Hello,

We sell robot vacuum cleaners under our own brand and have them built under contract. Our next round robot weighs up to 3.5 kg and needs drive wheel modules, one left and one right. Each is a powered wheel on an arm that swings in our chassis. We plan 100,000 pairs a year and want to pay about 6 US dollars a pair, tested.

Each wheel carries up to 15 N and must cruise at 0.25 m/s or more on 12 V. On carpet and door sills the tyre should slip before the drive stalls. If a wheel jams, our main board cuts the power half a second after the pulses stop, and nothing may break in that time. For navigation we need at least one pulse for every 0.5 mm rolled. The wheel must be able to move 25 mm up and down.

The chassis is fixed, so please fit these:
- a 68 mm wheel, which sets the ride height
- a steel pivot pin, 3 mm across and 36 mm long, held at both ends, 82 mm from the axle
- a coil spring, 5.6 mm inside, that pushes the arm with 40 to 60 N, 20 mm beyond the pin
- a stop that the module meets 54 mm above the axle, with up to 80 N
- our cable, with a six-way plug at 2.0 mm pitch (JST PH).

Each module may measure up to 160 × 100 mm and 70 mm deep; the chassis leaves room for its swing. A pair may weigh 400 g.

The robots work indoors for about an hour a day, in dust, hair and damp summer air. We expect 1,000 hours from the drive. Our service partners should be able to swap a module without soldering.

Please tell us how you would build it.

Regards,
Product management, floor care

**Design reasoning**

**What the wheel has to do**

- Speed: 0.25 m/s on a 68 mm wheel is 70 rpm.
- Carpet: I take the drag as a quarter of the wheel load, so 3.8 N, or 0.13 N·m.
- Grip: at a friction coefficient of 1 the tyre slips at 15 N, or 0.51 N·m. The stalled drive must exceed that.
- Jam: the full stall torque acts on every tooth and socket for half a second.
- Spring: 40 to 60 N at a lever of 19.8 mm presses the wheel down with 9.7 to 14.5 N.

**Decisions**

1. **The motor lies beside the wheel.** On the back of the gear box, behind the wheel, motor and sensor would add 37 mm to the 48 mm up to the wheel's face. That makes 85 mm, and 70 are allowed. Beside the wheel the module is 61 mm deep. The motor's axis is 55.3 mm from the axle, which leaves 1.2 mm between tyre and motor sleeve.

2. **A brushed motor and four spur stages.** The price points to a plain 12 V brushed can, 33 × 26 mm, with 3.5 mN·m at 4,600 rpm and 20 mN·m stalled. It is ordered with a thermal cut-out in its end cap.
   - The stages are 12:42, 13:32, 13:35 and 12:30, together 58:1. The wheel turns at 79 rpm, or 0.28 m/s.
   - At an estimated efficiency of 73 % it gives 0.0035 × 58 × 0.73 = 0.15 N·m running and 0.85 stalled. That is 4.4 and 25 N at the tread.
   - A worm of the same ratio, at about 40 %, would stall at 13.6 N, before the tyre slips.
   - Two equal spur stages with the same last pinion would need a last wheel of about 82 mm, larger than the tyre.

3. **Teeth grow with the torque.** The modules are 0.5, 0.7, 0.8 and 0.9, on wheels 3, 3.5, 4.8 and 8 mm wide. At stall the last mesh carries 0.85 / 0.0135 = 63 N. With a form factor of 0.25 the root sees 63 / (8 × 0.9 × 0.25) = 35 MPa, against about 45 for damp nylon. The motor pinion is brass. After it acetal and nylon alternate, so that unlike plastics run together. Nylon swells in damp air, so the moulded pinions have slightly thinner teeth.

4. **One long bush, almost under the tyre.** The bearing boss reaches into the wheel. The middle of the tyre is only 1.2 mm beyond the end of the 6 × 10 × 16 mm sintered bronze bush. The journal slides at 25 mm/s under a mean 15 / (6 × 16) = 0.16 MPa, and a few times that at the outer end, so ball bearings would be money wasted. Eight crush ribs with crests at 9.92 mm hold the bush, so its bore in the case may have draft.

5. **Hexagons carry the torque.** The shaft has an 8 mm hexagon in the output gear and a 5 mm one in the wheel hub. The shaft ends 0.1 mm proud of the recess floor in the hub, so the centre screw clamps steel on steel and only keeps the wheel from sliding off.

6. **Pulses are taken at the motor.** On the axle, 0.5 mm a pulse would need 428 slots. An 18-slot disc on the motor's rear shaft gives 18 × 58 = 1,044 pulses a wheel turn, or 0.2 mm each. The slots run through a side-looking light barrier.

7. **The board hangs on the motor.** Its only fixings are the two soldered motor terminals, and the robot's cable plugs into a socket on its wing. The module has no wire of its own.

8. **The case is also the arm.** One ABS moulding holds gears, bush and motor, and carries the fender, the stop tab, the spring peg and the pivot boss.
   - By estimate it weighs 39 g. In die-cast aluminium with the same walls it would be 100 g, and the pair would pass 400 g.
   - The pivot is reamed to 3.05 mm over 30 mm, so the arm rocks by 0.05 / 30, or 0.1° each way. The tyre's middle is 1.5 mm from the middle of that bore, so the wheel load hardly twists the arm.
   - The stop tab is 15.5 mm deep and on average 3.4 mm thick at its neck. With 80 N straight across its tip, 14.3 mm out, the neck sees 80 × 14.3 / (15.5 × 3.4² / 6) = 38 MPa. A gusset, not counted here, ties it to the fender.

9. **Hair is kept out by shape.** The deck closes the back of the wheel. A collar on it reaches 2 mm into the rim with a gap of 1 mm. A rubber seal would add drag and cost.

10. **Only case and cover are handed.** Gears, shaft, wheel, board and disc are the same left and right, so each of their tools makes 200,000 a year.

**How the pieces are made**

- Gear cases: moulded ABS with walls of about 2 mm. One slide forms the sideways spring peg, and the pivot is drilled and reamed. The seats of pins, bush and motor lie in one block of the mould, within position zones of 0.16 to 0.19 mm.
- Gear covers and wheel hubs: moulded ABS.
- Tyres: TPE moulded over the hub, which saves glue and a fitting step.
- First and third gear: moulded acetal. Second and output gear: moulded PA6.
- Motor pinion: turned and hobbed brass.
- Output shaft: cold-headed steel with a ground journal.
- Encoder disc: moulded black acetal.
- Board: FR4, 1.6 mm.
- Bought: motor with built-in thermal cut-out, bush, 2 × 20 mm gear pins, shim, light barrier, socket and screws.

**Order of assembly**

1. Solder emitter, detector and socket to the board.
2. Press the pinion on the motor, solder on the board and press on the disc.
3. Press the output gear on the shaft's head.
4. Press three gear pins and the bush into the case, all from the gear side.
5. Insert the motor. Its 7.3 mm pinion passes through the 8.06 mm pilot seat. Fit two screws from inside.
6. Push in the shaft, lay in the three gears and grease them.
7. Close the cover with six screws.
8. Fit the shim, press on the wheel while the cover's backstop holds the shaft, and drive the centre screw.
9. Run both ways and check current and pulses.

For service, unplug the cable, take out the spring and draw the pivot pin. Board and motor are soldered together and are replaced as one.

**Check against the request**

- Space: met, 142 × 88 × 61 mm of 160 × 100 × 70.
- Mass: met by estimate, 330 g a pair against 400. A tally by piece comes nearer 360 g.
- Speed: met, 0.28 m/s.
- Slip before stall: met by estimate, 25 N against 15 N at a friction coefficient of 1.
- Jam: to be tested. The last gear sees 35 MPa, and the hub's hexagon socket about 31 MPa at its corners, which is close for ABS. Neither sum counts the blow of the spinning rotor when the wheel stops dead. That must be worked out from the motor's inertia before release. If the socket can't take it, the hub needs a stronger plastic, or a larger hexagon with a thicker shaft and a wider bush, since the hexagon must pass through the bush. The motor's thermal cut-out needs its own test, described at the end.
- Pulses: met, 0.2 mm.
- Wheel travel: met, 28 mm over a swing of 20°, where 25 are asked.
- Wheel, pivot, spring and plug: met. The tyre is 68 mm across, the 3 × 36 mm pin lies 82 mm from the axle, a 5.4 mm peg takes the 5.6 mm spring 19.8 mm beyond the pin, and the socket is a six-way JST PH.
- Stop at 80 N: to be tested. The tab's tip is in place, 53.8 mm above the axle, but 38 MPa leaves little margin in ABS. The neck must be thickened before the mould is cut: at 4.2 mm on average it would see 25 MPa.
- Carpet, sills, dust, hair, damp air and 1,000 hours under 15 N: to be tested. The motor's maker must also confirm that the brushes last that long.
- Swap without soldering: met, only plug, spring and pivot pin come off.
- Price: not costed. The brushed motor, plain bush, moulded gears, shared parts and lack of wiring serve it, but whether a tested pair can cost 6 dollars stays open until quotes for all pieces, assembly and testing are in.

**Trade-offs I accept**

- The gears have about 2.8° of lost motion at the wheel by estimate, which is 1.7 mm of floor at each reversal.
- One light barrier can't tell direction, so the robot must use its own command.
- The first and last meshes have almost no spare centre distance when the seats are at the edge of their zones and the nylon is swollen, so the mould must hold them.

**A jammed motor can overheat if the cut-off fails**

The board's fuse trips at 1 A, but a jammed motor's 1.2 A can fall below that as its winding heats up, or at reduced duty, so if the robot's cut-off fails, up to 12 V × 1 A = 12 W goes on heating the motor inside its ABS sleeve and could start a fire. Each motor therefore has a thermal cut-out in its end cap, in series with a brush, which opens at 100 °C without the robot's main board. That is about where ABS softens, and far below where it burns. In normal running the motor takes 12 V × 0.3 A = 3.6 W and delivers 1.7 W, so only about 2 W heats it.

The cut-out closes again when the motor has cooled, so a wheel that stays jammed under power is switched on and off until the battery is empty. The modules must not be released until jammed ones have gone through that with the robot's cut-off disabled, at full and at reduced duty, without smoke or a melted sleeve.

design.py (build123d, millimetres) builds the pieces and their assembly, and ends with product, the parts list, where each made piece names the folder of its shop programs. Its other words: bodies: what moves as one, the first standing still; cables: drawn only; order: each copy with the way it comes from, and how far; show: about six seconds of the product at work; stands: false if it is held, hung or bolted down; mounted: what a wall, door or bench holds; part_of: the larger machine; yearly: how many are made in a year; spec: the ratings, loads, sizes and flows of such a product; tolerances: datums, sizes and fits that matter, by piece. Part 1 of 2:

FILE: design.py
"""Left and right drive wheel modules of a round robot vacuum, lying on their gear covers.

A module's own frame: the wheel turns about z, the arm runs along +y, the fender is on the +x side, z = 0 is the back of the cover.
The right module is the left one mirrored in x.
"""
import functools
import math

from build123d import *


DRAFT, DEEP_DRAFT, BORE_DRAFT, SHORT_DRAFT, SHUT_OFF = 0.75, 0.6, 0.5, 2, 3
WALL = 2
LEAD_IN = 0.3
ROOT_R = 0.6

# Axes
MOTOR = (12, 54)
PIVOT = (3.5, 82)
SWING = 20  # 28 mm of wheel travel

# Heights above the back of the cover
COVER_Z = 1.5
SEAM_Z = 3.5
CEILING_Z = 19
DECK_Z = CEILING_Z + WALL
WALL_TOP_Z = 42

# Spur train, 58 : 1: module, pinion teeth, wheel teeth of each stage
STAGES = [(0.5, 12, 42), (0.7, 13, 32), (0.8, 13, 35), (0.9, 12, 30)]
PRESSURE_ANGLE = 20
SHIFT = 0.3  # plus on the pinions, minus on the wheels
THINNING = 0.09  # modules off each tooth, for backlash
SWELL_THINNING = 0.06  # modules more off the moulded pinions: each of their meshes has a nylon gear, which swells in room air
DEDENDUM, CLUSTER_DEDENDUM = 1.25, 1.4  # modules; the round roots of the cluster gears lie deeper, to clear the corners of the mating tips
TOOTH_DRAFT = 0.5  # on the long teeth of the last stage, in place of THINNING: pinion and wheel taper opposite ways and bear over the whole face
CENTRES = [m * (z1 + z2) / 2 for m, z1, z2 in STAGES]
RATIO = math.prod(z2 / z1 for m, z1, z2 in STAGES)
FIRST_BEARING, SECOND_BEARING = -88, -87  # directions from motor to first pin, and on to the second
GEAR_Z = [(9.9, 18.3), (4.1, 14), (4.3, 18.5)]  # underside and top of each cluster gear; wheels that overlap lie 1.2 or more apart
GEAR_FACE = [3, 3.5, 4.8]
GEAR_RIM = 2.7  # modules under the roots
GEAR_WEB, GEAR_BORE, GEAR_NOSE_H, GEAR_END_PLAY = 2, 2.1, 0.2, 0.2
GATE_WELL_D, GATE_WELL_H, GEAR_GATE_R, OUTPUT_GATE_R = 2.6, 0.5, 3.7, 6.6  # the gate's stub stays below the gear's face
GEAR_CORES, GEAR_CORE_D, GEAR_CORE_FLOOR = 6, 2.4, 1.5  # a ring of blind holes under the pinion, one of whose places the gate takes
OUTPUT_Z, OUTPUT_FACE, OUTPUT_WEB, OUTPUT_HUB_D = 18.3, 8, 2.5, 13.4  # its flat face is on top, and runs on the end of the bush
OUTPUT_BORE, OUTPUT_SOCKET_AF = 6.15, 7.92  # both tight on the shaft, so that no motion is lost there
PINION_Z, PINION_FACE, PINION_BORE = 15, 4, 2.28
PIN_D, PIN_L, PIN_Z = 2, 20, 1.6  # ISO 8734, shut in between blind seats in case and cover
PIN_BOSS_D, PIN_CAP_D, PIN_SEAT_D, PIN_SOCKET_D = 4.2, 5.6, 1.98, 2.1
PIN_POSITIONS, SEAT_POSITION = (0.16, 0.18), 0.19  # zones from the first pin: for the other two, and for the seats of bush and motor

# Output shaft and its one long bush
SHAFT_D, SHAFT_TIP_D, SHAFT_AF, SHAFT_TOP_Z = 5.97, 5.7, 5, 44.6
SHAFT_HEAD_D, SHAFT_HEAD_AF, SHAFT_HEAD_H, SHAFT_SEAT_D, SHAFT_SEAT_L = 9.1, 8, 4, 6.2, 2
SHAFT_Z = OUTPUT_Z - OUTPUT_WEB - SHAFT_HEAD_H
SHAFT_L = SHAFT_TOP_Z - SHAFT_Z
SHAFT_CHAMFER, SHAFT_TAP_DRILL, SHAFT_THREAD_L, SHAFT_DRILL_L = 0.4, 2.5, 8, 9.5
BUSH_BORE, BUSH_D, BUSH_L, BUSH_Z = 6, 10, 16, OUTPUT_Z
BUSH_ROOM_D, BUSH_SEAT_D = 10.4, 9.92  # the drafted bore clears the bush; it is held by the parallel crests of crush ribs
BUSH_RIBS, BUSH_RIB_R, BUSH_RIB_LEAD = 8, 0.6, 1
BEARING_BOSS_D, BEARING_LIP_D, BEARING_LIP_T = 14.6, 7, 1.2  # the bush is pressed up to this lip
BEARING_TOP_Z = BUSH_Z + BUSH_L + BEARING_LIP_T
SHIM_D, SHIM_T = 12, 0.5  # DIN 988
WHEEL_END_PLAY, HUB_PILOT_L = 0.5, 0.7
JOURNAL_Z = (SHAFT_Z + SHAFT_HEAD_H + SHAFT_SEAT_L, BEARING_TOP_Z + SHIM_T + WHEEL_END_PLAY + HUB_PILOT_L)

GEAR_BOX_R = (17.2, 19, 18.3)  # round the output gear, the motor and the third gear
GEAR_BOX_FLANKS = [(-2, -16.5), (16, -11.5), (28.6, 10), (28.4, 27), (26.3, 39), (26.3, 48), (-3, 48), (-4.5, 38), (-16.5, 2)]
SCREWS = [(27, 44.6), (12, 70), (-2.8, 42), (-8.3, 20), (-12.8, -12.8), (13, -13)]
EAR_BLEND_R, BOSS_BLEND_R = 3, 1
SCREW_EAR_R, SCREW_BOSS_R, SCREW_PILOT_D, SCREW_GUIDE_L = 4, 2.8, 1.8, 8  # the holes start at clearance size, so that their core pins are stiff
SHIELD_R, COLLAR_R, COLLAR_T, COLLAR_H = 29.5, 26.6, 1.4, 6  # closes the back of the wheel against hair
SHIELD_FLARE = [(-6.5, 42), (-6.3, 38.3), (-13.5, 32.5), (-24, 16)]
GUSSET_R, GUSSET_H, RIB_T = 14, 11, 1.3
SLEEVE_R, SLEEVE_BORE_R = 20.3, 18.1
FENDER_R, FENDER_INNER_R, FENDER_FROM, FENDER_TO = 37.6, 35.3, -77, 71
FLAT_ANGLE, FLAT_Y, FLAT_L, FLAT_X, FLAT_INNER_X = -4, 2.3, 28.2, 37.9, 35.5
FENDER_TIP_R, FLAT_BEVEL = 1.2, 0.7
POCKET_X, POCKET_Y = (3.3, 18.1), (86, 87.4, 87.9)  # its outer faces; the far wall is bowed through three points
PIVOT_BOSS_D, PIVOT_BORE, PIVOT_Z = 7.2, 3.05, (CEILING_Z, 49)  # reamed through, so that the pin bears from end to end; its lower end
PIVOT_PIN_D, PIVOT_PIN_L = 3, 36  # the robot's own pin, which its chassis holds at both ends
SHELF_X, SHELF_Y = 39.4, (62, 82.1)
SHELF_RIBS_Y, SHELF_RIB_X, SHELF_RIB_H = (74, 80), 37.5, 10
EJECTOR_MARK, EJECTOR_MARK_D, EJECTOR_MARK_DEPTH = (34.2, 77.5), 6, 0.3
BACKING = 0.7  # pads under shelf and post that let the core draw
POST_X, POST_Z, POST_H, POST_TIP_Y, POST_KNEE_Y = (10.2, 17.5), 25, 8, 105.8, 97
POST_FOOT, POST_NOSE_R = (3.9, 85.2), 5.5
POST_PAD = [(4.6, 85.6), (17.3, 86.6), (17.3, 88.5), (10.5, 88), (5.3, 86.9)]
POST_SLOT_X, POST_SLOT_Y, POST_NOTCH_L = (12.8, 15.3), (95.7, 101.8), 1.8
POST_WINDOW = [(7.3, 87.5), (15.4, 88.4), (15.4, 93.8), (11.4, 93.8)]
PEG_D, PEG_L, PEG_BORE = 5.4, 2.7, 2.2  # spigot for the robot's suspension spring, which pushes along it
TAB_Y, TAB_BELLY_R, TAB_NECK_X, TAB_NECK_W = -0.6, 4, 39.5, 3.6
TAB_OUTLINE = [(51.2, 2.3), (52, 2.9), (53.2, 2.6), (53.8, 1.4), (52.8, -1.8), (51, -3.8), (46, -4.8)]
TAB_ROOT_X, TAB_ROOT_W, TAB_ROOT_R = 37.5, 4.4, 2  # the neck flares toward the gear box
TAB_GUSSET_X, TAB_GUSSET_H = 41.5, 7
TAB_HOLLOW = [(42.4, -0.2), (51.8, 0.8), (50, -2.2), (46.2, -3), (42.4, -1.8)]
MOTOR_PAD_W, MOTOR_POCKET_W, MOTOR_SEAT_D = 12.8, 9.2, 8.06

# Gear cover
LIP_T, LIP_H, LIP_PLAY, PIN_SOCKET_Z = 1, 1.4, 0.15, 1.2
SCREW_COLLAR_D, SCREW_HEAD_ROOM, SCREW_SEAT_Z, SCREW_CLEAR_D = 7.2, 4.9, 2, 2.7
BACKSTOP_D, BACKSTOP_BORE, BACKSTOP_CAP_D, BACKSTOP_GAP = 6.4, 3.8, 8, 0.7  # carries the output shaft while the wheel is pressed on
COVER_SCREW_D, COVER_SCREW_L, COVER_SCREW_HEAD, COVER_SCREW_POINT = 2.3, 16, (4.4, 1.9), (0.5, 1.8)

# Wheel; its heights count from the back of the rim
WHEEL_Z = 25
WHEEL_LOAD = 15  # N, under a robot of 3.5 kg
TYRE_R, TYRE_Z, TYRE_W = 34, 1.5, 18
TYRE_MID_Z = TYRE_Z + TYRE_W / 2
LUGS, LUG_DEPTH, GROOVE_W, GROOVE_FLOOR_W, GROOVE_R = 36, 2.3, 3.8, 2.4, 1
HUB_H, HUB_R, HUB_CROWN_R, HUB_EDGE_H, HUB_EDGE_R = 23, 29.5, 27.6, 1.6, 1.5
RIM_INNER_R = 27.3
RIM_KEYS, RIM_KEY_W, RIM_KEY_L, RIM_KEY_H = 12, 5, 6, 0.9  # buried in the tyre, which they hold round the rim and both ways across it
HUB_RIBS, HUB_RIB_Z, HUB_RING_R, HUB_RING_Z = 6, 12.5, 17, 16
HUB_BOSS_D, HUB_CUP_D, HUB_PILOT_D, HUB_SOCKET_AF = 10.4, 13.2, 6.1, 4.97  # the socket is a light press fit
HUB_BOSS_Z = JOURNAL_Z[1] - HUB_PILOT_L - WHEEL_Z
SHAFT_PROUD = 0.1  # the wheel screw's washer is clamped on the steel of the shaft, and only keeps the hub from sliding off
RECESS_D, RECESS_EDGE_R, RECESS_Z = 9.4, 1.4, SHAFT_TOP_Z - SHAFT_PROUD - WHEEL_Z

# Sems screws: ISO 7045 heads, with washers that are captive behind the rolled thread
M3_CLEAR_D = 3.4
M3, M3_HEAD, M3_POINT, WHEEL_SCREW_L, MOTOR_SCREW_L = 3, (5.6, 2.4), (2.3, 0.35), 8, 6
WHEEL_WASHERS = [(8, 0.5), (5.5, 0.7)]  # diameter and thickness of the plain and the spring washer; tightened to 0.5 N m
MOTOR_WASHERS = [(7, 0.5)]  # a wave washer, pressed flat; 0.25 N m puts 14 MPa on the seat

MOTOR_D, MOTOR_L, MOTOR_Z, MOTOR_CAP_L = 33, 26, 24, 3
MOTOR_PILOT_D, MOTOR_SCREW_PITCH, MOTOR_THREAD_L, MOTOR_SHAFT_D = 8, 17, 4, 2.3
MOTOR_RPM, MOTOR_RATED, MOTOR_STALL, EFFICIENCY = 4600, 0.0035, 0.02, 0.73  # at cruise; N m; of the four stages
KNURL_D, KNURL_Z, KNURL_L, KNURL_TEETH, KNURL_W = 2.37, 57, 3, 12, 0.2  # straight, inside the encoder disc's hub
MOTOR_TURN = 3  # screws, terminals and board wing against the arm's x
TERMINAL_X, TERMINAL, TERMINAL_SLOT = 13.7, (0.5, 2.6), (0.9, 3.2)

# Encoder board, in its own frame: the wing points to +x
BOARD_Z, BOARD_T, BOARD_R, BOARD_FLAT_X, BOARD_HOLE_D = 52, 1.6, 18.6, -17.5, 8.2
WING_X, WING_W, WING_CORNER_R, WING_ROOT_R = 31.4, 29, 4, 1
SOCKET_X, SOCKET_WAYS, SOCKET_PITCH, SOCKET_DRILL = 24, 6, 2, 0.75  # JST PH, side entry
SOCKET_BODY, SOCKET_BACK = (7.6, 13.9, 4.8), 1.35
EMITTER_Y, DETECTOR_Y, OPTO_PITCH, OPTO_DRILL = -13.9, -6.8, 2.54, 0.9
OPTO_BODY, OPTO_LENS_D, OPTO_LENS_Z, OPTO_LEAD = (4.5, 1.6, 5.7), 1.5, 4.5, 0.5
FUSE_AT, BEAD_AT, CAPACITOR_AT = (14, 11.2), (14, 7), (-12.5, -7.4)

# Encoder disc: a cup whose slotted skirt runs between emitter and detector
DISC_D, DISC_Z, DISC_H, DISC_T, DISC_SKIRT_T = 20.8, 54.6, 6.7, 1.3, 1.1
DISC_SLOTS, DISC_SLOT_W, DISC_SLOT_H = 18, 1.5, 4.7
DISC_DIMPLE_D = 3.4
DISC_HUB_D, DISC_HUB_H, DISC_BORE = 5, 5, 2.27

SIDES = {"left": ((-54.5, 0), 0, 0, 1), "right": ((54.6, 1.8), -0.8, 0, -1)}

UP = (Align.CENTER, Align.CENTER, Align.MIN)
DOWN = (Align.CENTER, Align.CENTER, Align.MAX)


def level(z):
    return Plane.XY.offset(z)


def polar(start, length, angle):
    return start[0] + length * math.cos(math.radians(angle)), start[1] + length * math.sin(math.radians(angle))


def bearing(a, b):
    return math.degrees(math.atan2(b[1] - a[1], b[0] - a[0]))


def lean(height, angle=DRAFT):
    return height * math.tan(math.radians(angle))


def gear_pins():
    """The three pins; the last closes the train between the second and the wheel's axis."""
    first = polar(MOTOR, CENTRES[0], FIRST_BEARING)
    second = polar(first, CENTRES[1], SECOND_BEARING)
    span = math.hypot(*second)
    aside = math.degrees(math.acos((span**2 + CENTRES[3] ** 2 - CENTRES[2] ** 2) / (2 * span * CENTRES[3])))
    return [first, second, polar((0, 0), CENTRES[3], bearing((0, 0), second) - aside)]


PINS = gear_pins()
MOTOR_SCREWS = [polar(MOTOR, way * MOTOR_SCREW_PITCH / 2, MOTOR_TURN) for way in (1, -1)]
POST_AXIS = (POST_TIP_Y - POST_H / 2, POST_Z + POST_H / 2)
SOCKET_PINS = [(SOCKET_X, ((SOCKET_WAYS - 1) / 2 - k) * SOCKET_PITCH) for k in range(SOCKET_WAYS)]


def root_radius(module, teeth, shift, dedendum=DEDENDUM):
    return module * (teeth / 2 - dedendum + shift)


def tip_radius(module, teeth, shift):
    return module * (teeth / 2 + 1 + shift)


@functools.cache
def toothing(module, teeth, shift, thinning=THINNING, dedendum=DEDENDUM):
    """Involute spur teeth with round roots; one tooth lies on +x."""
    alpha = math.radians(PRESSURE_ANGLE)
    base = module * teeth / 2 * math.cos(alpha)
    root, tip = root_radius(module, teeth, shift, dedendum), tip_radius(module, teeth, shift)
    start = max(base, root + 0.3 * module)

    def half_angle(r):
        phi = math.acos(min(base / r, 1))
        return math.degrees((math.pi / 2 + 2 * shift * math.tan(alpha) - thinning) / teeth + math.tan(alpha) - alpha - math.tan(phi) + phi)

    pitch, radii = 360 / teeth, (start, (start + tip) / 2, tip)
    with BuildSketch() as outline:
        with BuildLine():
            for k in range(teeth):
                rising = [polar((0, 0), r, k * pitch - half_angle(r)) for r in radii]
                falling = [polar((0, 0), r, k * pitch + half_angle(r)) for r in radii[::-1]]
                ThreePointArc(*rising)
                Line(rising[-1], falling[0])
                ThreePointArc(*falling)
                ThreePointArc(falling[-1], polar((0, 0), root, (k + 0.5) * pitch), polar((0, 0), start, (k + 1) * pitch - half_angle(start)))
        make_face()
    return outline.sketch


def drafted(plan, start, end, angle=DRAFT, ease=0):
    """A prism that has the plan's size at height start and narrows toward end, where `ease` rounds its edge."""
    way = 1 if end > start else -1
    with BuildPart() as prism:
        extrude(Pos(0, 0, start) * plan, amount=abs(end - start), dir=(0, 0, way))
        sides = [f for f in prism.faces() if abs(f.normal_at().Z) < 0.5]
        draft(sides, Plane((0, 0, start), z_dir=(0, 0, way)), angle)
        if ease:
            fillet(prism.faces().sort_by(Axis.Z)[-(way > 0)].edges(), ease)
    return prism.part


def pillar(d, start, end, angle=DRAFT, ease=0):
    """A boss or core pin on the z axis, d across at height start, that narrows toward end."""
    radii = d / 2, d / 2 - lean(abs(end - start), angle)
    with BuildPart() as cone:
        with Locations((0, 0, min(start, end))):
            Cone(*(radii if end > start else radii[::-1]), abs(end - start), align=UP)
        if ease:
            fillet(cone.faces().sort_by(Axis.Z)[-(end > start)].edges(), ease)
    return cone.part


def lead_in(d, z, way, size=LEAD_IN):
    """The chamfer at the mouth of a hole of diameter d at height z; the hole runs on toward way."""
    return pillar(d + 2 * size, z, z + way * 1.5 * size, 45)


def hexagon(across_flats):
    with BuildSketch() as plan:
        RegularPolygon(across_flats / 2, 6, major_radius=False)
    return plan.sketch


def hexagon_socket(across_flats, mouth, floor):
    """A parallel socket with a lead-in at its mouth."""
    way = 1 if floor > mouth else -1
    with BuildPart() as socket:
        extrude(Pos(0, 0, mouth) * hexagon(across_flats), amount=abs(floor - mouth), dir=(0, 0, way))
        add(drafted(hexagon(across_flats + 2 * LEAD_IN), mouth, mouth + way * 1.5 * LEAD_IN, 45))
    return socket.part


def corners(sketch, inner=True):
    """The sharp corners of a sketch's outline: the re-entrant ones, or the salient ones."""
    face = sketch.face()
    filled = lambda v: sum(10 * face.is_inside((*polar((v.X, v.Y), 0.05, a), v.Z)) for a in range(0, 360, 10))
    return [v for v in face.vertices() if (filled(v) > 190 if inner else filled(v) < 150)]


def gear_box_plan(inset):
    """Plan of the gear box without its screw ears, inset from the outside of its wall."""
    with BuildSketch() as plan:
        for centre, radius in zip([(0, 0), MOTOR, PINS[2]], GEAR_BOX_R):
            with Locations(centre):
                Circle(radius - inset)
        with BuildSketch(mode=Mode.PRIVATE) as flanks:
            Polygon(*GEAR_BOX_FLANKS, align=None)
            if inset:
                offset(amount=-inset, kind=Kind.INTERSECTION)
        add(flanks.sketch)
    return plan.sketch


@functools.cache
def gear_box_outside():
    with BuildSketch() as plan:
        add(gear_box_plan(0))
        with Locations(*SCREWS):
            Circle(SCREW_EAR_R)
        fillet(corners(plan.sketch), EAR_BLEND_R)
    return plan.sketch


@functools.cache
def gear_box_inside(inset=0):
    """The room for the gears at the seam, between the screw bosses."""
    with BuildSketch() as plan:
        add(gear_box_plan(WALL + inset))
        with Locations(*SCREWS):
            Circle(SCREW_BOSS_R + inset, mode=Mode.SUBTRACT)
        if inset < LIP_T:
            fillet(corners(plan.sketch, inner=False), BOSS_BLEND_R)
    return plan.sketch


def pocket_plan(inset):
    """The open box between the motor sleeve and the post."""
    x0, x1 = POCKET_X[0] + inset, POCKET_X[1] - inset
    near, far = MOTOR[1] + SLEEVE_R / 2, [y - inset for y in POCKET_Y]
    with BuildSketch() as plan:
        with BuildLine():
            ThreePointArc((x0, far[0]), ((x0 + x1) / 2, far[1]), (x1, far[2]))
            Polyline((x1, far[2]), (x1, near), (x0, near), (x0, far[0]))
        make_face()
    return plan.sketch


def fender():
    """The wall round the tyre with its flat, on the piece of deck that carries it."""
    rise = lean(WALL_TOP_Z - DECK_Z)
    with BuildPart() as guard:
        with BuildSketch(mode=Mode.PRIVATE) as outside:
            with BuildLine():
                arc = CenterArc((0, 0), FENDER_R, FENDER_FROM, FENDER_TO - FENDER_FROM)
                Polyline(arc @ 1, (0, 0), arc @ 0)
            make_face()
            fillet(outside.vertices().sort_by(Axis.Y)[0], FENDER_TIP_R)
            with Locations(Rot(0, 0, FLAT_ANGLE) * Pos(0, FLAT_Y)):
                Rectangle(FLAT_X, FLAT_L, align=(Align.MIN, Align.CENTER))
        add(drafted(outside.sketch, CEILING_Z, WALL_TOP_Z))
        with BuildSketch(mode=Mode.PRIVATE) as well:
            Circle(FENDER_INNER_R + rise)
            with Locations(Rot(0, 0, FLAT_ANGLE) * Pos(0, FLAT_Y)):
                Rectangle(FLAT_INNER_X + rise, FLAT_L - 2 * WALL + 2 * rise, align=(Align.MIN, Align.CENTER))
        add(drafted(well.sketch, WALL_TOP_Z, DECK_Z, ease=ROOT_R), mode=Mode.SUBTRACT)
        chamfer(guard.edges().group_by(Axis.Z)[-1].sort_by(Axis.X)[-1], FLAT_BEVEL)
    return guard.part


def spring_post():
    """The ribbed post that takes the suspension spring, with its grooved tip and side peg."""
    tip_y, mid_z = POST_AXIS
    with BuildPart() as post:
        with BuildSketch(mode=Mode.PRIVATE) as plan:
            Polygon(POST_FOOT, (POST_X[1], POST_FOOT[1] + 1), (POST_X[1], POST_TIP_Y + 1), (POST_X[0], POST_TIP_Y + 1), (POST_X[0], POST_KNEE_Y), align=None)
        add(drafted(plan.sketch, POST_Z, POST_Z + POST_H))
        with BuildSketch(Plane.YZ):
            with Locations((POST_FOOT[1] - 1, POST_Z - 1)):
                Rectangle(POST_TIP_Y - POST_FOOT[1] + 1, POST_H + 1, align=(Align.MIN, Align.MIN))
            fillet(vertices().group_by(Axis.X)[-1].sort_by(Axis.Y)[-1], POST_NOSE_R)
        extrude(amount=2 * POST_X[1], mode=Mode.INTERSECT)
        with BuildSketch(mode=Mode.PRIVATE) as slot:
            with Locations((POST_SLOT_X[0], POST_SLOT_Y[0])):
                Rectangle(POST_SLOT_X[1] - POST_SLOT_X[0], POST_SLOT_Y[1] - POST_SLOT_Y[0], align=(Align.MIN, Align.MIN))
        with BuildSketch(mode=Mode.PRIVATE) as window:
            Polygon(*POST_WINDOW, align=None)
        for hollow in (slot, window):
            add(drafted(hollow.sketch, POST_Z + POST_H, POST_Z + WALL), mode=Mode.SUBTRACT)
        with BuildSketch(mode=Mode.PRIVATE) as notch:
            with Locations((sum(POST_SLOT_X) / 2, POST_TIP_Y)):
                Rectangle(POST_SLOT_X[1] - POST_SLOT_X[0], 2 * POST_NOTCH_L)
        add(drafted(notch.sketch, POST_Z + POST_H, POST_Z + WALL), mode=Mode.SUBTRACT)
        with Locations(Plane.YZ.offset(POST_X[0] - PEG_L)):
            with Locations((tip_y, mid_z)):
                Cylinder(PEG_D / 2, PEG_L + 0.5, align=UP)
                Cylinder(PEG_BORE / 2, POST_SLOT_X[0] - POST_X[0] + PEG_L - 1, align=UP, mode=Mode.SUBTRACT)
    return post.part


def gear_box_and_tab():
    """The leaf that meets the robot's stop is blended into the wall of the gear box, and is as deep as the box."""
    neck = [(x, TAB_Y + w / 2) for x, w in ((TAB_NECK_X, TAB_NECK_W), (TAB_ROOT_X, TAB_ROOT_W), (PINS[2][0], TAB_ROOT_W))]
    neck += [(x, 2 * TAB_Y - y) for x, y in neck[::-1]]
    with BuildSketch() as plan:
        Polygon(*TAB_OUTLINE[::-1], *neck, align=None)
        fillet(plan.vertices().sort_by(Axis.Y)[:2], TAB_BELLY_R)
        add(gear_box_outside())
        fillet([v for v in corners(plan.sketch) if v.X < TAB_ROOT_X - 1], TAB_ROOT_R)
    with BuildPart() as box:
        add(drafted(plan.sketch, CEILING_Z, SEAM_Z))
        with BuildSketch(mode=Mode.PRIVATE) as hollow:
            Polygon(*TAB_HOLLOW[::-1], align=None)
            fillet(hollow.vertices(), ROOT_R)
        add(drafted(hollow.sketch, SEAM_Z, CEILING_Z - WALL, BORE_DRAFT), mode=Mode.SUBTRACT)
    return box.part


def tab_gusset():
    root_x = FLAT_X - WALL / 2
    with BuildPart() as gusset:
        with BuildSketch(mode=Mode.PRIVATE) as plan:
            with Locations((root_x, TAB_Y)):
                Rectangle(TAB_GUSSET_X - root_x, TAB_NECK_W, align=(Align.MIN, Align.CENTER))
        add(drafted(plan.sketch, CEILING_Z, CEILING_Z + TAB_GUSSET_H))
        with BuildSketch(Plane.XZ):
            Polygon((root_x, CEILING_Z), (TAB_GUSSET_X, CEILING_Z), (root_x, CEILING_Z + TAB_GUSSET_H), align=None)
        extrude(amount=TAB_NECK_W, both=True, mode=Mode.INTERSECT)
    return gusset.part


def bush_rib():
    """One of the crush ribs in the bearing boss, with a pointed end that leads the bush in."""
    start = CEILING_Z + LEAD_IN
    with BuildPart() as rib:
        with Locations((BUSH_SEAT_D / 2 + BUSH_RIB_R, 0, start + BUSH_RIB_LEAD)):
            Cylinder(BUSH_RIB_R, BUSH_Z + BUSH_L - start - BUSH_RIB_LEAD, align=UP)
            Cone(BUSH_RIB_R / 2, BUSH_RIB_R, BUSH_RIB_LEAD, align=DOWN)
    return rib.part


def shelf_ribs():
    root_x, top = POCKET_X[1] - WALL / 2, WALL_TOP_Z - WALL
    with BuildPart() as ribs:
        for y in SHELF_RIBS_Y:
            with BuildSketch(mode=Mode.PRIVATE) as plan:
                with Locations((root_x, y)):
                    Rectangle(SHELF_X - root_x, RIB_T, align=(Align.MIN, Align.CENTER))
            add(drafted(plan.sketch, top, top - SHELF_RIB_H))
        with BuildSketch(Plane.XZ):
            Polygon((root_x, top), (root_x, top - SHELF_RIB_H), (SHELF_RIB_X, top), align=None)
        extrude(amount=-SHELF_Y[1], mode=Mode.INTERSECT)
    return ribs.part


def under_shelf():
    """The room between deck and shelf; its sides lean as a shut-off needs."""
    spread = lean(WALL_TOP_Z - WALL - CEILING_Z, SHUT_OFF)
    with BuildSketch() as foot:
        with Locations((MOTOR[0], SHELF_Y[0] - spread)):
            Rectangle(SHELF_X - MOTOR[0] + spread, SHELF_Y[1] - SHELF_Y[0] + 2 * spread, align=(Align.MIN, Align.MIN))
    return drafted(foot.sketch, CEILING_Z, WALL_TOP_Z - WALL, SHUT_OFF)


@functools.cache
def make_left_gear_case():
    rise = lean(WALL_TOP_Z - DECK_Z)
    with BuildPart() as case:
        # Deck, with the gear box and its tab below it and the fender above
        with BuildSketch(level(CEILING_Z)):
            Circle(SHIELD_R)
            Polygon((0, 0), (MOTOR[0], SHIELD_FLARE[0][1]), *SHIELD_FLARE, align=None)
            add(gear_box_outside())
        extrude(amount=WALL)
        add(gear_box_and_tab())
        add([fender(), tab_gusset()])

        # Room for the gears, and stepped pilot holes for the cover screws
        add(drafted(gear_box_inside(), SEAM_Z, CEILING_Z, ease=ROOT_R), mode=Mode.SUBTRACT)
        with Locations(*SCREWS):
            add(pillar(SCREW_CLEAR_D, SEAM_Z, SEAM_Z + SCREW_GUIDE_L, BORE_DRAFT), mode=Mode.SUBTRACT)
            add(pillar(SCREW_PILOT_D, SEAM_Z + SCREW_GUIDE_L, CEILING_Z, BORE_DRAFT), mode=Mode.SUBTRACT)
            add(lead_in(SCREW_PILOT_D, SEAM_Z + SCREW_GUIDE_L, 1), mode=Mode.SUBTRACT)

        # Motor sleeve, and the box that leads on to pivot and post
        with BuildSketch(mode=Mode.PRIVATE) as tower:
            with Locations(MOTOR):
                Circle(SLEEVE_R)
            add(pocket_plan(0))
        add(drafted(tower.sketch, CEILING_Z, WALL_TOP_Z))
        add(spring_post())
        with BuildSketch(mode=Mode.PRIVATE) as pocket:
            add(pocket_plan(WALL + 0.2 - rise))
            with Locations(MOTOR):
                Circle(SLEEVE_R - rise, mode=Mode.SUBTRACT)
        add(drafted(pocket.sketch, WALL_TOP_Z, DECK_Z, ease=ROOT_R), mode=Mode.SUBTRACT)
        with Locations(PIVOT):
            add(pillar(PIVOT_BOSS_D, *PIVOT_Z, DEEP_DRAFT))
            Cylinder(PIVOT_BORE / 2, PIVOT_Z[1], align=UP, mode=Mode.SUBTRACT)
            add([lead_in(PIVOT_BORE, PIVOT_Z[0], 1), lead_in(PIVOT_BORE, PIVOT_Z[1], -1)], mode=Mode.SUBTRACT)

        # Shelf with its ribs, and the pads under it and under the post
        with BuildSketch(level(WALL_TOP_Z - WALL)):
            with Locations((POCKET_X[1] - WALL / 2, SHELF_Y[0])):
                Rectangle(SHELF_X - POCKET_X[1] + WALL / 2, SHELF_Y[1] - SHELF_Y[0], align=(Align.MIN, Align.MIN))
        extrude(amount=WALL)
        add(shelf_ribs())
        with Locations((*EJECTOR_MARK, WALL_TOP_Z)):
            Cylinder(EJECTOR_MARK_D / 2, EJECTOR_MARK_DEPTH, align=DOWN, mode=Mode.SUBTRACT)
        with BuildSketch(mode=Mode.PRIVATE) as shelf_pad:
            with Locations(MOTOR):
                Circle(SLEEVE_R + BACKING)
            add(pocket_plan(-BACKING))
            with Locations((POCKET_X[1] - WALL / 2, MOTOR[1])):
                Rectangle(SHELF_X, SHELF_Y[1], align=(Align.MIN, Align.MIN), mode=Mode.INTERSECT)
        with BuildPart():
            add(drafted(shelf_pad.sketch, WALL_TOP_Z - WALL, CEILING_Z))
            add(under_shelf(), mode=Mode.INTERSECT)
        with BuildSketch(mode=Mode.PRIVATE) as post_pad:
            Polygon(*POST_PAD, align=None)
        add(drafted(post_pad.sketch, POST_Z, CEILING_Z))

        # Motor seat: a raised pad with the pilot hole, its screw heads sunk clear of the gears
        with Locations(MOTOR):
            add(pillar(2 * (SLEEVE_BORE_R + rise), WALL_TOP_Z, DECK_Z, ease=ROOT_R), mode=Mode.SUBTRACT)
        with BuildSketch(level(DECK_Z)):
            with Locations(MOTOR):
                SlotCenterToCenter(MOTOR_SCREW_PITCH, MOTOR_PAD_W, rotation=MOTOR_TURN)
        extrude(amount=MOTOR_Z - DECK_Z, taper=DRAFT)
        with BuildSketch(level(CEILING_Z)):
            with Locations(MOTOR):
                SlotCenterToCenter(MOTOR_SCREW_PITCH, MOTOR_POCKET_W, rotation=MOTOR_TURN)
        extrude(amount=MOTOR_Z - DECK_Z, taper=DRAFT, mode=Mode.SUBTRACT)
        with Locations((*MOTOR, MOTOR_Z)):
            Hole(MOTOR_SEAT_D / 2, WALL)
            add(lead_in(MOTOR_SEAT_D, 0, -1), mode=Mode.SUBTRACT)
        with Locations(*[(*p, MOTOR_Z) for p in MOTOR_SCREWS]):
            Hole(M3_CLEAR_D / 2, WALL)

        # Seats of the gear pins
        for pin, (_, top) in zip(PINS, GEAR_Z):
            with Locations(pin):
                add(pillar(PIN_CAP_D, DECK_Z, DECK_Z + WALL))
                add(pillar(PIN_BOSS_D, CEILING_Z, top + GEAR_END_PLAY))
                with Locations((0, 0, PIN_Z + PIN_L)):
                    Cylinder(PIN_SEAT_D / 2, PIN_L, align=DOWN, mode=Mode.SUBTRACT)
                add(lead_in(PIN_SEAT_D, top + GEAR_END_PLAY, 1), mode=Mode.SUBTRACT)

        # Bearing boss with its gussets, and the collar that reaches into the wheel
        add(pillar(BEARING_BOSS_D, DECK_Z, BEARING_TOP_Z))
        with BuildSketch(mode=Mode.PRIVATE) as gussets:
            for angle in (0, 90):
                Rectangle(2 * GUSSET_R, RIB_T + 0.2, rotation=angle)
        with BuildPart():
            add(drafted(gussets.sketch, DECK_Z, DECK_Z + GUSSET_H))
            with Locations((0, 0, DECK_Z)):
                Cone(GUSSET_R + 0.6, BEARING_BOSS_D / 2 - 0.5, GUSSET_H, align=UP, mode=Mode.INTERSECT)
        with BuildPart():
            add(pillar(2 * COLLAR_R, DECK_Z, DECK_Z + COLLAR_H))
            add(pillar(2 * (COLLAR_R - COLLAR_T), DECK_Z + COLLAR_H, DECK_Z, ease=ROOT_R), mode=Mode.SUBTRACT)

        # Seat of the bush, open toward the gears like those of the pins
        add(pillar(BUSH_ROOM_D, CEILING_Z, BUSH_Z + BUSH_L, BORE_DRAFT), mode=Mode.SUBTRACT)
        add(lead_in(BUSH_ROOM_D, CEILING_Z, 1), mode=Mode.SUBTRACT)
        with PolarLocations(0, BUSH_RIBS, start_angle=180 / BUSH_RIBS):
            add(bush_rib())
        add(pillar(BEARING_LIP_D, BEARING_TOP_Z, BUSH_Z + BUSH_L, SHORT_DRAFT), mode=Mode.SUBTRACT)
    return case.part


def make_right_gear_case():
    with BuildPart() as case:
        add(mirror(make_left_gear_case(), Plane.YZ, mode=Mode.PRIVATE))
    return case.part


@functools.cache
def make_left_gear_cover():
    with BuildPart() as cover:
        add(drafted(gear_box_outside(), SEAM_Z, COVER_Z, SHORT_DRAFT))

        # The lip centres it in the case and keeps the grease in
        with BuildSketch(level(SEAM_Z)):
            add(gear_box_inside(LIP_PLAY))
            add(gear_box_inside(LIP_PLAY + LIP_T), mode=Mode.SUBTRACT)
        extrude(amount=LIP_H)
        chamfer(cover.faces().sort_by(Axis.Z)[-1].outer_wire().edges(), LEAD_IN)

        # Sockets for the gear pins
        for pin, (bottom, _) in zip(PINS, GEAR_Z):
            with Locations(pin):
                add(pillar(PIN_CAP_D, COVER_Z, 0, SHORT_DRAFT, ease=ROOT_R))
                add(pillar(PIN_BOSS_D, SEAM_Z, bottom - GEAR_END_PLAY))
                with Locations((0, 0, PIN_SOCKET_Z)):
                    Cylinder(PIN_SOCKET_D / 2, PIN_L, align=UP, mode=Mode.SUBTRACT)
                if bottom > SEAM_Z + 1:
                    add(pillar(PIN_SOCKET_D + 2 * lean(bottom - SEAM_Z), bottom, SEAM_Z), mode=Mode.SUBTRACT)
                add(lead_in(PIN_SOCKET_D, bottom - GEAR_END_PLAY, -1), mode=Mode.SUBTRACT)

        # Backstop under the output shaft, on a foot that is level with the other bosses
        add(pillar(BACKSTOP_CAP_D, COVER_Z, 0, SHORT_DRAFT, ease=ROOT_R))
        add(pillar(BACKSTOP_D, SEAM_Z, SHAFT_Z - BACKSTOP_GAP))
        add(pillar(BACKSTOP_BORE, SHAFT_Z - BACKSTOP_GAP, WALL), mode=Mode.SUBTRACT)

        # Collars that sink the screw heads
        with Locations(*SCREWS):
            add(pillar(SCREW_COLLAR_D, COVER_Z, 0, SHORT_DRAFT, ease=ROOT_R))
            add(pillar(SCREW_HEAD_ROOM, 0, SCREW_SEAT_Z), mode=Mode.SUBTRACT)
            Cylinder(SCREW_CLEAR_D / 2, SEAM_Z, align=UP, mode=Mode.SUBTRACT)
    return cover.part


def make_right_gear_cover():
    with BuildPart() as cover:
        add(mirror(make_left_gear_cover(), Plane.YZ, mode=Mode.PRIVATE))
    return cover.part


def gate_well(radius):
    """The hollow in a gear's flat face that its pin gate lies in."""
    return Pos(radius, 0) * pillar(GATE_WELL_D, 0, GATE_WELL_H, 30)


def cluster_gear(k):
    """Wheel of stage k and pinion of the next in one moulding; the wheel's flat face is z = 0."""
    (module, _, teeth), (next_module, next_teeth, _) = STAGES[k : k + 2]
    height = GEAR_Z[k][1] - GEAR_Z[k][0]
    with BuildPart() as gear:
        with BuildSketch():
            add(toothing(module, teeth, -SHIFT, THINNING, CLUSTER_DEDENDUM))
        extrude(amount=GEAR_FACE[k])
        with BuildSketch(level(GEAR_FACE[k])):
            Circle(root_radius(module, teeth, -SHIFT, CLUSTER_DEDENDUM) - GEAR_RIM * module)
            Circle(tip_radius(next_module, next_teeth, SHIFT) + 0.3, mode=Mode.SUBTRACT)
        extrude(amount=GEAR_WEB - GEAR_FACE[k], mode=Mode.SUBTRACT)
        fillet(gear.edges().filter_by(GeomType.CIRCLE).filter_by_position(Axis.Z, GEAR_WEB - 0.01, GEAR_WEB + 0.01), ROOT_R * 0.8)
        if k < 2:
            with BuildSketch(level(GEAR_FACE[k])):
                add(toothing(next_module, next_teeth, SHIFT, THINNING + SWELL_THINNING, CLUSTER_DEDENDUM))
            extrude(amount=height - GEAR_FACE[k] - GEAR_NOSE_H)
        else:
            add(drafted(toothing(next_module, next_teeth, SHIFT, SWELL_THINNING, CLUSTER_DEDENDUM), GEAR_FACE[k], height - GEAR_NOSE_H, TOOTH_DRAFT))
        Cylinder(PIN_BOSS_D / 2, height, align=UP)
        Cylinder(GEAR_BORE / 2, height, align=UP, mode=Mode.SUBTRACT)
        add([lead_in(GEAR_BORE, 0, 1), lead_in(GEAR_BORE, height, -1), gate_well(GEAR_GATE_R)], mode=Mode.SUBTRACT)
        with Locations(*[polar((0, 0), GEAR_GATE_R, n * 360 / GEAR_CORES) for n in range(1, GEAR_CORES)]):
            add(pillar(GEAR_CORE_D, 0, GEAR_FACE[k] - GEAR_CORE_FLOOR, SHORT_DRAFT), mode=Mode.SUBTRACT)
    return gear.part


def make_first_gear():
    return cluster_gear(0)


def make_second_gear():
    return cluster_gear(1)


def make_third_gear():
    return cluster_gear(2)


def make_output_gear():
    """A cup with its flat face on z = 0; the shaft's head is pressed into the socket, up to the web."""
    module, _, teeth = STAGES[3]
    hub_h = OUTPUT_WEB + SHAFT_HEAD_H
    with BuildPart() as gear:
        add(drafted(toothing(module, teeth, -SHIFT, 0), 0, OUTPUT_FACE, TOOTH_DRAFT))
        add(pillar(2 * (root_radius(module, teeth, -SHIFT) - GEAR_RIM * module), OUTPUT_FACE, OUTPUT_WEB), mode=Mode.SUBTRACT)
        add(pillar(OUTPUT_HUB_D, OUTPUT_WEB, hub_h))
        fillet(gear.edges().filter_by(GeomType.CIRCLE).filter_by_position(Axis.Z, OUTPUT_WEB - 0.01, OUTPUT_WEB + 0.01), ROOT_R)
        add(hexagon_socket(OUTPUT_SOCKET_AF, hub_h, OUTPUT_WEB), mode=Mode.SUBTRACT)
        Cylinder(OUTPUT_BORE / 2, OUTPUT_WEB, align=UP, mode=Mode.SUBTRACT)
        add([lead_in(OUTPUT_BORE, OUTPUT_WEB, -1), gate_well(OUTPUT_GATE_R)], mode=Mode.SUBTRACT)
    return gear.part


def make_motor_pinion():
    module, teeth, _ = STAGES[0]
    with BuildPart() as pinion:
        with BuildSketch():
            add(toothing(module, teeth, SHIFT))
        extrude(amount=PINION_FACE)
        Cylinder(PINION_BORE / 2, PINION_FACE, align=UP, mode=Mode.SUBTRACT)
        add(lead_in(PINION_BORE, PINION_FACE, -1), mode=Mode.SUBTRACT)
    return pinion.part


def shaft_profile(journal_d, head_d):
    """Half the section of the output shaft, from the middle of its head round to the wheel end, before it has its flats."""
    seat_end, shoulder = (z - SHAFT_Z for z in JOURNAL_Z)
    head, seat, journal, tip = head_d / 2, SHAFT_SEAT_D / 2, journal_d / 2, SHAFT_TIP_D / 2
    return [(0, 0), (SHAFT_HEAD_AF / 2 - SHAFT_CHAMFER, 0), (head, 1.5 * SHAFT_CHAMFER), (head, SHAFT_HEAD_H), (seat + 0.2, SHAFT_HEAD_H), (seat, SHAFT_HEAD_H + 0.2),
            (seat, seat_end), (journal, seat_end), (journal, shoulder), (tip, shoulder), (tip, SHAFT_L - SHAFT_CHAMFER), (tip - SHAFT_CHAMFER, SHAFT_L), (0, SHAFT_L)]


def make_output_shaft():
    """A hexagon head and a seat for the gear, the journal, and a hexagon, tapped M3, that runs right through the wheel's hub."""
    shoulder = JOURNAL_Z[1] - SHAFT_Z
    with BuildPart() as shaft:
        with BuildSketch(Plane.XZ):
            Polygon(*shaft_profile(SHAFT_D, SHAFT_HEAD_D), align=None)
        revolve(axis=Axis.Z)
        for across_flats, start, length in ((SHAFT_HEAD_AF, 0, SHAFT_HEAD_H), (SHAFT_AF, shoulder, SHAFT_L - shoulder)):
            with BuildSketch(level(start)):
                Circle(SHAFT_HEAD_D)
                add(hexagon(across_flats), mode=Mode.SUBTRACT)
            extrude(amount=length, mode=Mode.SUBTRACT)
        with Locations((0, 0, SHAFT_L)):
            Hole(M3 / 2, SHAFT_THREAD_L)
            Hole(SHAFT_TAP_DRILL / 2, SHAFT_DRILL_L)
        with Locations((0, 0, SHAFT_L - SHAFT_DRILL_L)):
            Cone(0, SHAFT_TAP_DRILL / 2, lean(SHAFT_TAP_DRILL / 2, 31), align=DOWN, mode=Mode.SUBTRACT)
        add(lead_in(M3, SHAFT_L, -1, 0.2), mode=Mode.SUBTRACT)
    return shaft.part


@functools.cache
def rim_outside():
    """What the tyre is moulded round: a drum that is widest in the middle, with a row of keys there."""
    rim_r = HUB_R + lean(TYRE_W / 2, DEEP_DRAFT)
    with BuildSketch() as key:
        with Locations((rim_r + RIM_KEY_H, 0)):
            Rectangle(WALL, RIM_KEY_W, align=(Align.MAX, Align.CENTER))
    with BuildPart() as rim:
        add([pillar(2 * rim_r, TYRE_MID_Z, end, DEEP_DRAFT) for end in (0, TYRE_Z + TYRE_W)])
        with PolarLocations(0, RIM_KEYS):
            add([drafted(key.sketch, TYRE_MID_Z, TYRE_MID_Z + way * RIM_KEY_L / 2, SHORT_DRAFT) for way in (1, -1)])
    return rim.part


@functools.cache
def make_wheel_hub():
    tyre_edge, under_face, shoulder = TYRE_Z + TYRE_W, HUB_H - WALL, HUB_BOSS_Z + HUB_PILOT_L
    with BuildPart() as hub:
        # Closed face with its bevelled edge, and the rim
        with BuildSketch(Plane.XZ) as section:
            Polygon((0, HUB_H), (0, tyre_edge), (HUB_R, tyre_edge),
                    (HUB_R - lean(HUB_H - HUB_EDGE_H - tyre_edge, SHORT_DRAFT), HUB_H - HUB_EDGE_H), (HUB_CROWN_R, HUB_H), align=None)
            fillet(section.vertices().sort_by_distance((HUB_CROWN_R, HUB_H, 0))[0], HUB_EDGE_R)
        revolve(axis=Axis.Z)
        add(rim_outside())
        add(pillar(2 * (RIM_INNER_R + lean(under_face, DEEP_DRAFT)), 0, under_face, DEEP_DRAFT, ease=ROOT_R), mode=Mode.SUBTRACT)

        # Ribs, and the boss with its hexagon socket
        with BuildSketch(mode=Mode.PRIVATE) as ribs:
            for k in range(HUB_RIBS // 2):
                Rectangle(RIM_INNER_R + HUB_R - WALL / 2, RIB_T, rotation=k * 360 / HUB_RIBS)
        add(drafted(ribs.sketch, under_face, HUB_RIB_Z))
        with BuildPart():
            add(pillar(2 * HUB_RING_R + RIB_T, under_face, HUB_RING_Z))
            add(pillar(2 * HUB_RING_R - RIB_T + 2 * lean(under_face - HUB_RING_Z), HUB_RING_Z, under_face), mode=Mode.SUBTRACT)
        add(pillar(HUB_CUP_D, under_face, RECESS_Z - WALL))
        add(pillar(HUB_BOSS_D, RECESS_Z - WALL, HUB_BOSS_Z))
        add(pillar(HUB_PILOT_D, HUB_BOSS_Z, shoulder, SHORT_DRAFT), mode=Mode.SUBTRACT)
        add(lead_in(HUB_PILOT_D, HUB_BOSS_Z, 1), mode=Mode.SUBTRACT)
        with BuildSketch(level(shoulder)):
            add(hexagon(HUB_SOCKET_AF))
        extrude(amount=RECESS_Z - shoulder, mode=Mode.SUBTRACT)

        # Recess for the centre screw, blended into the face
        add(pillar(RECESS_D, HUB_H, RECESS_Z, SHORT_DRAFT, ease=ROOT_R), mode=Mode.SUBTRACT)
        fillet(hub.edges().filter_by(GeomType.CIRCLE).group_by(Axis.Z)[-1].sort_by(SortBy.RADIUS)[0], RECESS_EDGE_R)
    return hub.part


def make_tyre():
    with BuildSketch() as groove:
        floor, beyond, flare = TYRE_R - LUG_DEPTH, TYRE_R + LUG_DEPTH, 2 * GROOVE_W - GROOVE_FLOOR_W
        Polygon((floor, GROOVE_FLOOR_W / 2), (floor, -GROOVE_FLOOR_W / 2), (beyond, -flare / 2), (beyond, flare / 2), align=None)
        fillet(groove.vertices().group_by(Axis.X)[0], GROOVE_R)
    with BuildPart() as tyre:
        for edge, stagger in ((TYRE_Z + TYRE_W, 0.5), (TYRE_Z, 0)):
            with BuildSketch(mode=Mode.PRIVATE) as row:
                Circle(TYRE_R)
                with PolarLocations(0, LUGS, start_angle=stagger * 360 / LUGS):
                    add(groove.sketch, mode=Mode.SUBTRACT)
            add(drafted(row.sketch, TYRE_MID_Z, edge, DEEP_DRAFT))
        add(rim_outside(), mode=Mode.SUBTRACT)
    return tyre.part


def make_encoder_disc():
    with BuildPart() as disc:
        add(pillar(DISC_D, DISC_SLOT_H, DISC_H))
        fillet(disc.edges().sort_by(Axis.Z)[-1], ROOT_R)
        add(pillar(DISC_D, DISC_SLOT_H, 0))
        add(pillar(DISC_D - 2 * DISC_SKIRT_T, 0, DISC_H - DISC_T, ease=ROOT_R), mode=Mode.SUBTRACT)
        with BuildSketch(mode=Mode.PRIVATE) as slot:
            with Locations((DISC_D / 2, 0)):
                Rectangle(4 * DISC_SKIRT_T, DISC_SLOT_W)
        with PolarLocations(0, DISC_SLOTS):
            add(drafted(slot.sketch, 0, DISC_SLOT_H), mode=Mode.SUBTRACT)
        add(pillar(DISC_HUB_D, DISC_H - DISC_T, DISC_H - DISC_HUB_H))
        Cylinder(DISC_BORE / 2, DISC_H, align=UP, mode=Mode.SUBTRACT)
        add(lead_in(DISC_BORE, DISC_H, -1, (DISC_DIMPLE_D - DISC_BORE) / 2), mode=Mode.SUBTRACT)
        add(lead_in(DISC_BORE, DISC_H - DISC_HUB_H, 1), mode=Mode.SUBTRACT)
    return disc.part


def board_outline():
    with BuildSketch() as outline:
        Circle(BOARD_R)
        Rectangle(WING_X, WING_W, align=(Align.MIN, Align.CENTER))
        fillet(outline.vertices().group_by(Axis.X)[-1], WING_CORNER_R)
        fillet(corners(outline.sketch), WING_ROOT_R)
        with Locations((BOARD_FLAT_X, 0)):
            Rectangle(BOARD_R, 2 * BOARD_R, align=(Align.MAX, Align.CENTER), mode=Mode.SUBTRACT)
        Circle(BOARD_HOLE_D / 2, mode=Mode.SUBTRACT)
    return outline.sketch


def make_encoder_board():
    with BuildPart() as board:
        with BuildSketch():
            add(board_outline())
            with Locations((TERMINAL_X, 0), (-TERMINAL_X, 0)):
                SlotOverall(TERMINAL_SLOT[1], TERMINAL_SLOT[0], rotation=90, mode=Mode.SUBTRACT)
            with Locations(*SOCKET_PINS):
                Circle(SOCKET_DRILL / 2, mode=Mode.SUBTRACT)
            with Locations((0, EMITTER_Y), (0, DETECTOR_Y)):
                with GridLocations(OPTO_PITCH, 0, 2, 1):
                    Circle(OPTO_DRILL / 2, mode=Mode.SUBTRACT)
        extrude(amount=BOARD_T)
    return board.part


# Bought parts


def make_motor():
    """The can stands on its front face; the rear bearing's step carries the board."""
    seat = BOARD_Z - MOTOR_Z
    with BuildPart() as motor:
        Cylinder(MOTOR_D / 2, MOTOR_L - MOTOR_CAP_L, align=UP)
        fillet(motor.edges().sort_by(Axis.Z)[0], 1)
        Cylinder(MOTOR_D / 2 - 0.6, MOTOR_L, align=UP)
        Cylinder(MOTOR_PILOT_D / 2 + 1, seat, align=UP)
        Cylinder(MOTOR_PILOT_D / 2, seat + BOARD_T, align=UP)
        Cylinder(MOTOR_PILOT_D / 2, WALL, align=DOWN)
        chamfer(motor.edges().sort_by(Axis.Z)[0], LEAD_IN)
        with Locations((TERMINAL_X, 0, MOTOR_L), (-TERMINAL_X, 0, MOTOR_L)):
            Box(WALL, 2 * WALL, seat - MOTOR_L, align=UP)
            Box(*TERMINAL, seat - MOTOR_L + BOARD_T + 1, align=UP)
        with GridLocations(MOTOR_SCREW_PITCH, 0, 2, 1):
            Cylinder(M3 / 2, MOTOR_THREAD_L + 1, align=UP, mode=Mode.SUBTRACT)
        Cylinder(MOTOR_SHAFT_D / 2 + 0.02, 3 * MOTOR_L, mode=Mode.SUBTRACT)
    return motor.part


def make_motor_shaft():
    with BuildPart() as shaft:
        with Locations((0, 0, PINION_Z - MOTOR_Z)):
            Cylinder(MOTOR_SHAFT_D / 2, DISC_Z + DISC_H - PINION_Z, align=UP)
        chamfer(shaft.edges().filter_by(GeomType.CIRCLE), 0.2)
        with BuildSketch(level(KNURL_Z - MOTOR_Z)):
            with PolarLocations(KNURL_D / 2, KNURL_TEETH):
                Rectangle(KNURL_W, KNURL_W, align=(Align.MAX, Align.CENTER))
        extrude(amount=KNURL_L)
    return shaft.part


def make_side_looker():
    """Infrared emitter or phototransistor; its lens looks along +y."""
    with BuildPart() as opto:
        Box(*OPTO_BODY, align=UP)
        with Locations((0, OPTO_BODY[1] / 2 - 0.1, OPTO_LENS_Z)):
            Sphere(OPTO_LENS_D / 2)
        with GridLocations(OPTO_PITCH, 0, 2, 1):
            Box(OPTO_LEAD, OPTO_LEAD, BOARD_T + 0.8, align=DOWN)
    return opto.part

def make_socket():
    """JST S6B-PH-K as it hangs under the board, mouth toward +x, with its keyway."""
    depth, width, height = SOCKET_BODY
    front = depth - SOCKET_BACK
    with BuildPart() as socket:
        with Locations((front, 0, 0)):
            Box(depth, width, height, align=(Align.MAX, Align.CENTER, Align.MAX))
        with Locations((front, 0, -0.6)):
            Box(depth - 2.6, width - 1.2, height - 1.2, align=(Align.MAX, Align.CENTER, Align.MAX), mode=Mode.SUBTRACT)
            Box(depth - 3.6, width - 4.8, height, align=(Align.MAX, Align.CENTER, Align.MAX), mode=Mode.SUBTRACT)
        with GridLocations(0, SOCKET_PITCH, 1, SOCKET_WAYS):
            Box(OPTO_LEAD, OPTO_LEAD, BOARD_T + 0.8, align=UP)
            with Locations((0, 0, -height / 2)):
                Box(front - 1.5, OPTO_LEAD, OPTO_LEAD, align=(Align.MIN, Align.CENTER, Align.CENTER))
    return socket.part


def ring(bore, outside, thickness):
    with BuildPart() as washer:
        with BuildSketch():
            Circle(outside / 2)
            Circle(bore / 2, mode=Mode.SUBTRACT)
        extrude(amount=thickness)
    return washer.part


def make_bush():
    with BuildPart() as bush:
        add(ring(BUSH_BORE, BUSH_D, BUSH_L))
        chamfer(bush.edges().filter_by(GeomType.CIRCLE), LEAD_IN)
    return bush.part


def dowel(d, length):
    with BuildPart() as pin:
        Cylinder(d / 2, length, align=UP)
        chamfer(pin.edges().filter_by(GeomType.CIRCLE), d / 10)
    return pin.part


def pan_screw(d, length, head, point):
    """Cross-recessed pan head on z = 0, shank toward -z."""
    across, high = head
    with BuildPart() as screw:
        with BuildSketch(Plane.XZ):
            with BuildLine():
                Polyline((0, high), (0, -length), (point[0] / 2, -length), (d / 2, point[1] - length), (d / 2, 0), (across / 2, 0), (across / 2, 0.45 * high))
                ThreePointArc((across / 2, 0.45 * high), (0.42 * across, 0.78 * high), (0.28 * across, high))
                Line((0.28 * across, high), (0, high))
            make_face()
        revolve(axis=Axis.Z)
        for plane in (Plane.XZ, Plane.YZ):
            with BuildSketch(plane):
                Polygon((-0.3 * across, high), (-0.08 * across, 0.3 * high), (0.08 * across, 0.3 * high), (0.3 * across, high), align=None)
            extrude(amount=0.07 * across, both=True, mode=Mode.SUBTRACT)
    return screw.part


def sems_screw(length, washers):
    """An M3 pan head on its captive washers; the lowest washer bears on z = 0."""
    with BuildPart() as screw:
        height = 0
        for outside, thickness in washers:
            with Locations((0, 0, height)):
                Cylinder(outside / 2, thickness, align=UP)
            height += thickness
        with Locations((0, 0, height)):
            add(pan_screw(M3, length, M3_HEAD, M3_POINT))
    return screw.part


def make_gear_pin():
    return dowel(PIN_D, PIN_L)


def make_pivot_pin():
    return dowel(PIVOT_PIN_D, PIVOT_PIN_L)


def make_thrust_washer():
    return ring(BUSH_BORE, SHIM_D, SHIM_T)


def make_wheel_screw():
    return sems_screw(WHEEL_SCREW_L, WHEEL_WASHERS)


def make_motor_screw():
    return sems_screw(MOTOR_SCREW_L, MOTOR_WASHERS)


def make_cover_screw():
    return pan_screw(COVER_SCREW_D, COVER_SCREW_L, COVER_SCREW_HEAD, COVER_SCREW_POINT)


# Placing


def module_at(side, point=(0, 0), z=0, turn=0, flip=False):
    """A place in one module, given by the point and turn that it has in the left one."""
    origin, lie, _, hand = SIDES[side]
    spot = Pos(hand * point[0], point[1], z) * Rot(0, 0, turn if hand > 0 else 180 - turn)
    return Pos(*origin) * Rot(0, 0, lie) * spot * Rot(180 * flip, 0, 0)


def arm_at(side):
    return Pos(*SIDES[side][0]) * Rot(0, 0, SIDES[side][1])


def gear_turns(side):
    """The turns that put all teeth in mesh: motor pinion, the three cluster gears, output gear."""
    centres, turns = [MOTOR, *PINS, (0, 0)], [SIDES[side][2]]
    for k in (3, 2, 1, 0):
        _, pinion, wheel = STAGES[k]
        way = bearing(centres[k + 1], centres[k])
        turns.insert(0, (way + 180 - 180 / pinion + (way - turns[0]) * wheel / pinion) % 360)
    return turns


def gear_at(side, k):
    """The first two cluster gears lie pinion down, the third pinion up."""
    return module_at(side, PINS[k], GEAR_Z[k][k < 2], gear_turns(side)[k + 1], flip=k < 2)


def rotor_at(side, z):
    return module_at(side, MOTOR, z, gear_turns(side)[0])


def axle_at(side, z, turn=0, flip=False):
    return module_at(side, z=z, turn=SIDES[side][2] + turn, flip=flip)


def board_at(side, x=0, y=0, z=0):
    return module_at(side, MOTOR, BOARD_Z, MOTOR_TURN) * Pos(x, y, z)


def xyz(place):
    return [round(v, 3) for v in place.position]


if __name__ == "__main__":
    hub, tyre, shaft, output_gear, pinion = make_wheel_hub(), make_tyre(), make_output_shaft(), make_output_gear(), make_motor_pinion()
    gears = make_first_gear(), make_second_gear(), make_third_gear()
    board, disc, motor, motor_shaft = make_encoder_board(), make_encoder_disc(), make_motor(), make_motor_shaft()
    side_looker, socket, bush = make_side_looker(), make_socket(), make_bush()
    pin, pivot_pin, shim = make_gear_pin(), make_pivot_pin(), make_thrust_washer()
    wheel_screw, motor_screw, cover_screw = make_wheel_screw(), make_motor_screw(), make_cover_screw()
    assembly = Compound(children=[
        *[module_at(s, PIVOT, (sum(PIVOT_Z) - PIVOT_PIN_L) / 2) * pivot_pin for s in SIDES],  # Pivot pin
        arm_at("left") * make_left_gear_case(),  # Left gear case-1
        arm_at("right") * make_right_gear_case(),  # Right gear case-1
        arm_at("left") * make_left_gear_cover(),  # Left gear cover-1
        arm_at("right") * make_right_gear_cover(),  # Right gear cover-1
        *[module_at(s, p, SCREW_SEAT_Z, flip=True) * cover_screw for s in SIDES for p in SCREWS],  # Cover screw
        *[module_at(s, p, PIN_Z) * pin for s in SIDES for p in PINS],  # Gear pin
        *[module_at(s, z=BUSH_Z) * bush for s in SIDES],  # Bush
        *[module_at(s, MOTOR, MOTOR_Z, MOTOR_TURN) * motor for s in SIDES],  # Motor
        *[module_at(s, p, MOTOR_Z - WALL, flip=True) * motor_screw for s in SIDES for p in MOTOR_SCREWS],  # Motor screw
        *[rotor_at(s, MOTOR_Z) * motor_shaft for s in SIDES],  # Motor shaft
        *[rotor_at(s, PINION_Z) * pinion for s in SIDES],  # Motor pinion
        *[rotor_at(s, DISC_Z) * disc for s in SIDES],  # Encoder disc
        *[board_at(s) * board for s in SIDES],  # Encoder board
        *[board_at(s, y=EMITTER_Y, z=BOARD_T) * side_looker for s in SIDES],  # Encoder emitter
        *[board_at(s, y=DETECTOR_Y, z=BOARD_T) * Rot(0, 0, 180) * side_looker for s in SIDES],  # Encoder detector
        *[board_at(s, x=SOCKET_X) * socket for s in SIDES],  # Socket
        *[gear_at(s, 0) * gears[0] for s in SIDES],  # First gear
        *[gear_at(s, 1) * gears[1] for s in SIDES],  # Second gear
        *[gear_at(s, 2) * gears[2] for s in SIDES],  # Third gear
        *[axle_at(s, OUTPUT_Z, flip=True) * output_gear for s in SIDES],  # Output gear
        *[axle_at(s, SHAFT_Z) * shaft for s in SIDES],  # Output shaft
        *[axle_at(s, BEARING_TOP_Z) * shim for s in SIDES],  # Thrust washer
        *[axle_at(s, WHEEL_Z) * hub for s in SIDES],  # Wheel hub
        *[axle_at(s, WHEEL_Z) * tyre for s in SIDES],  # Tyre
        *[axle_at(s, SHAFT_TOP_Z, -15) * wheel_screw for s in SIDES],  # Wheel screw
    ])


def side_copies(side, *pieces):
    """The names of one module's copies; a piece is given as its name, or as (name, count in a module)."""
    second = side == "right"
    counted = [p if isinstance(p, tuple) else (p, 1) for p in pieces]
    return [f"{name}-{second * count + k + 1}" for name, count in counted for k in range(count)]
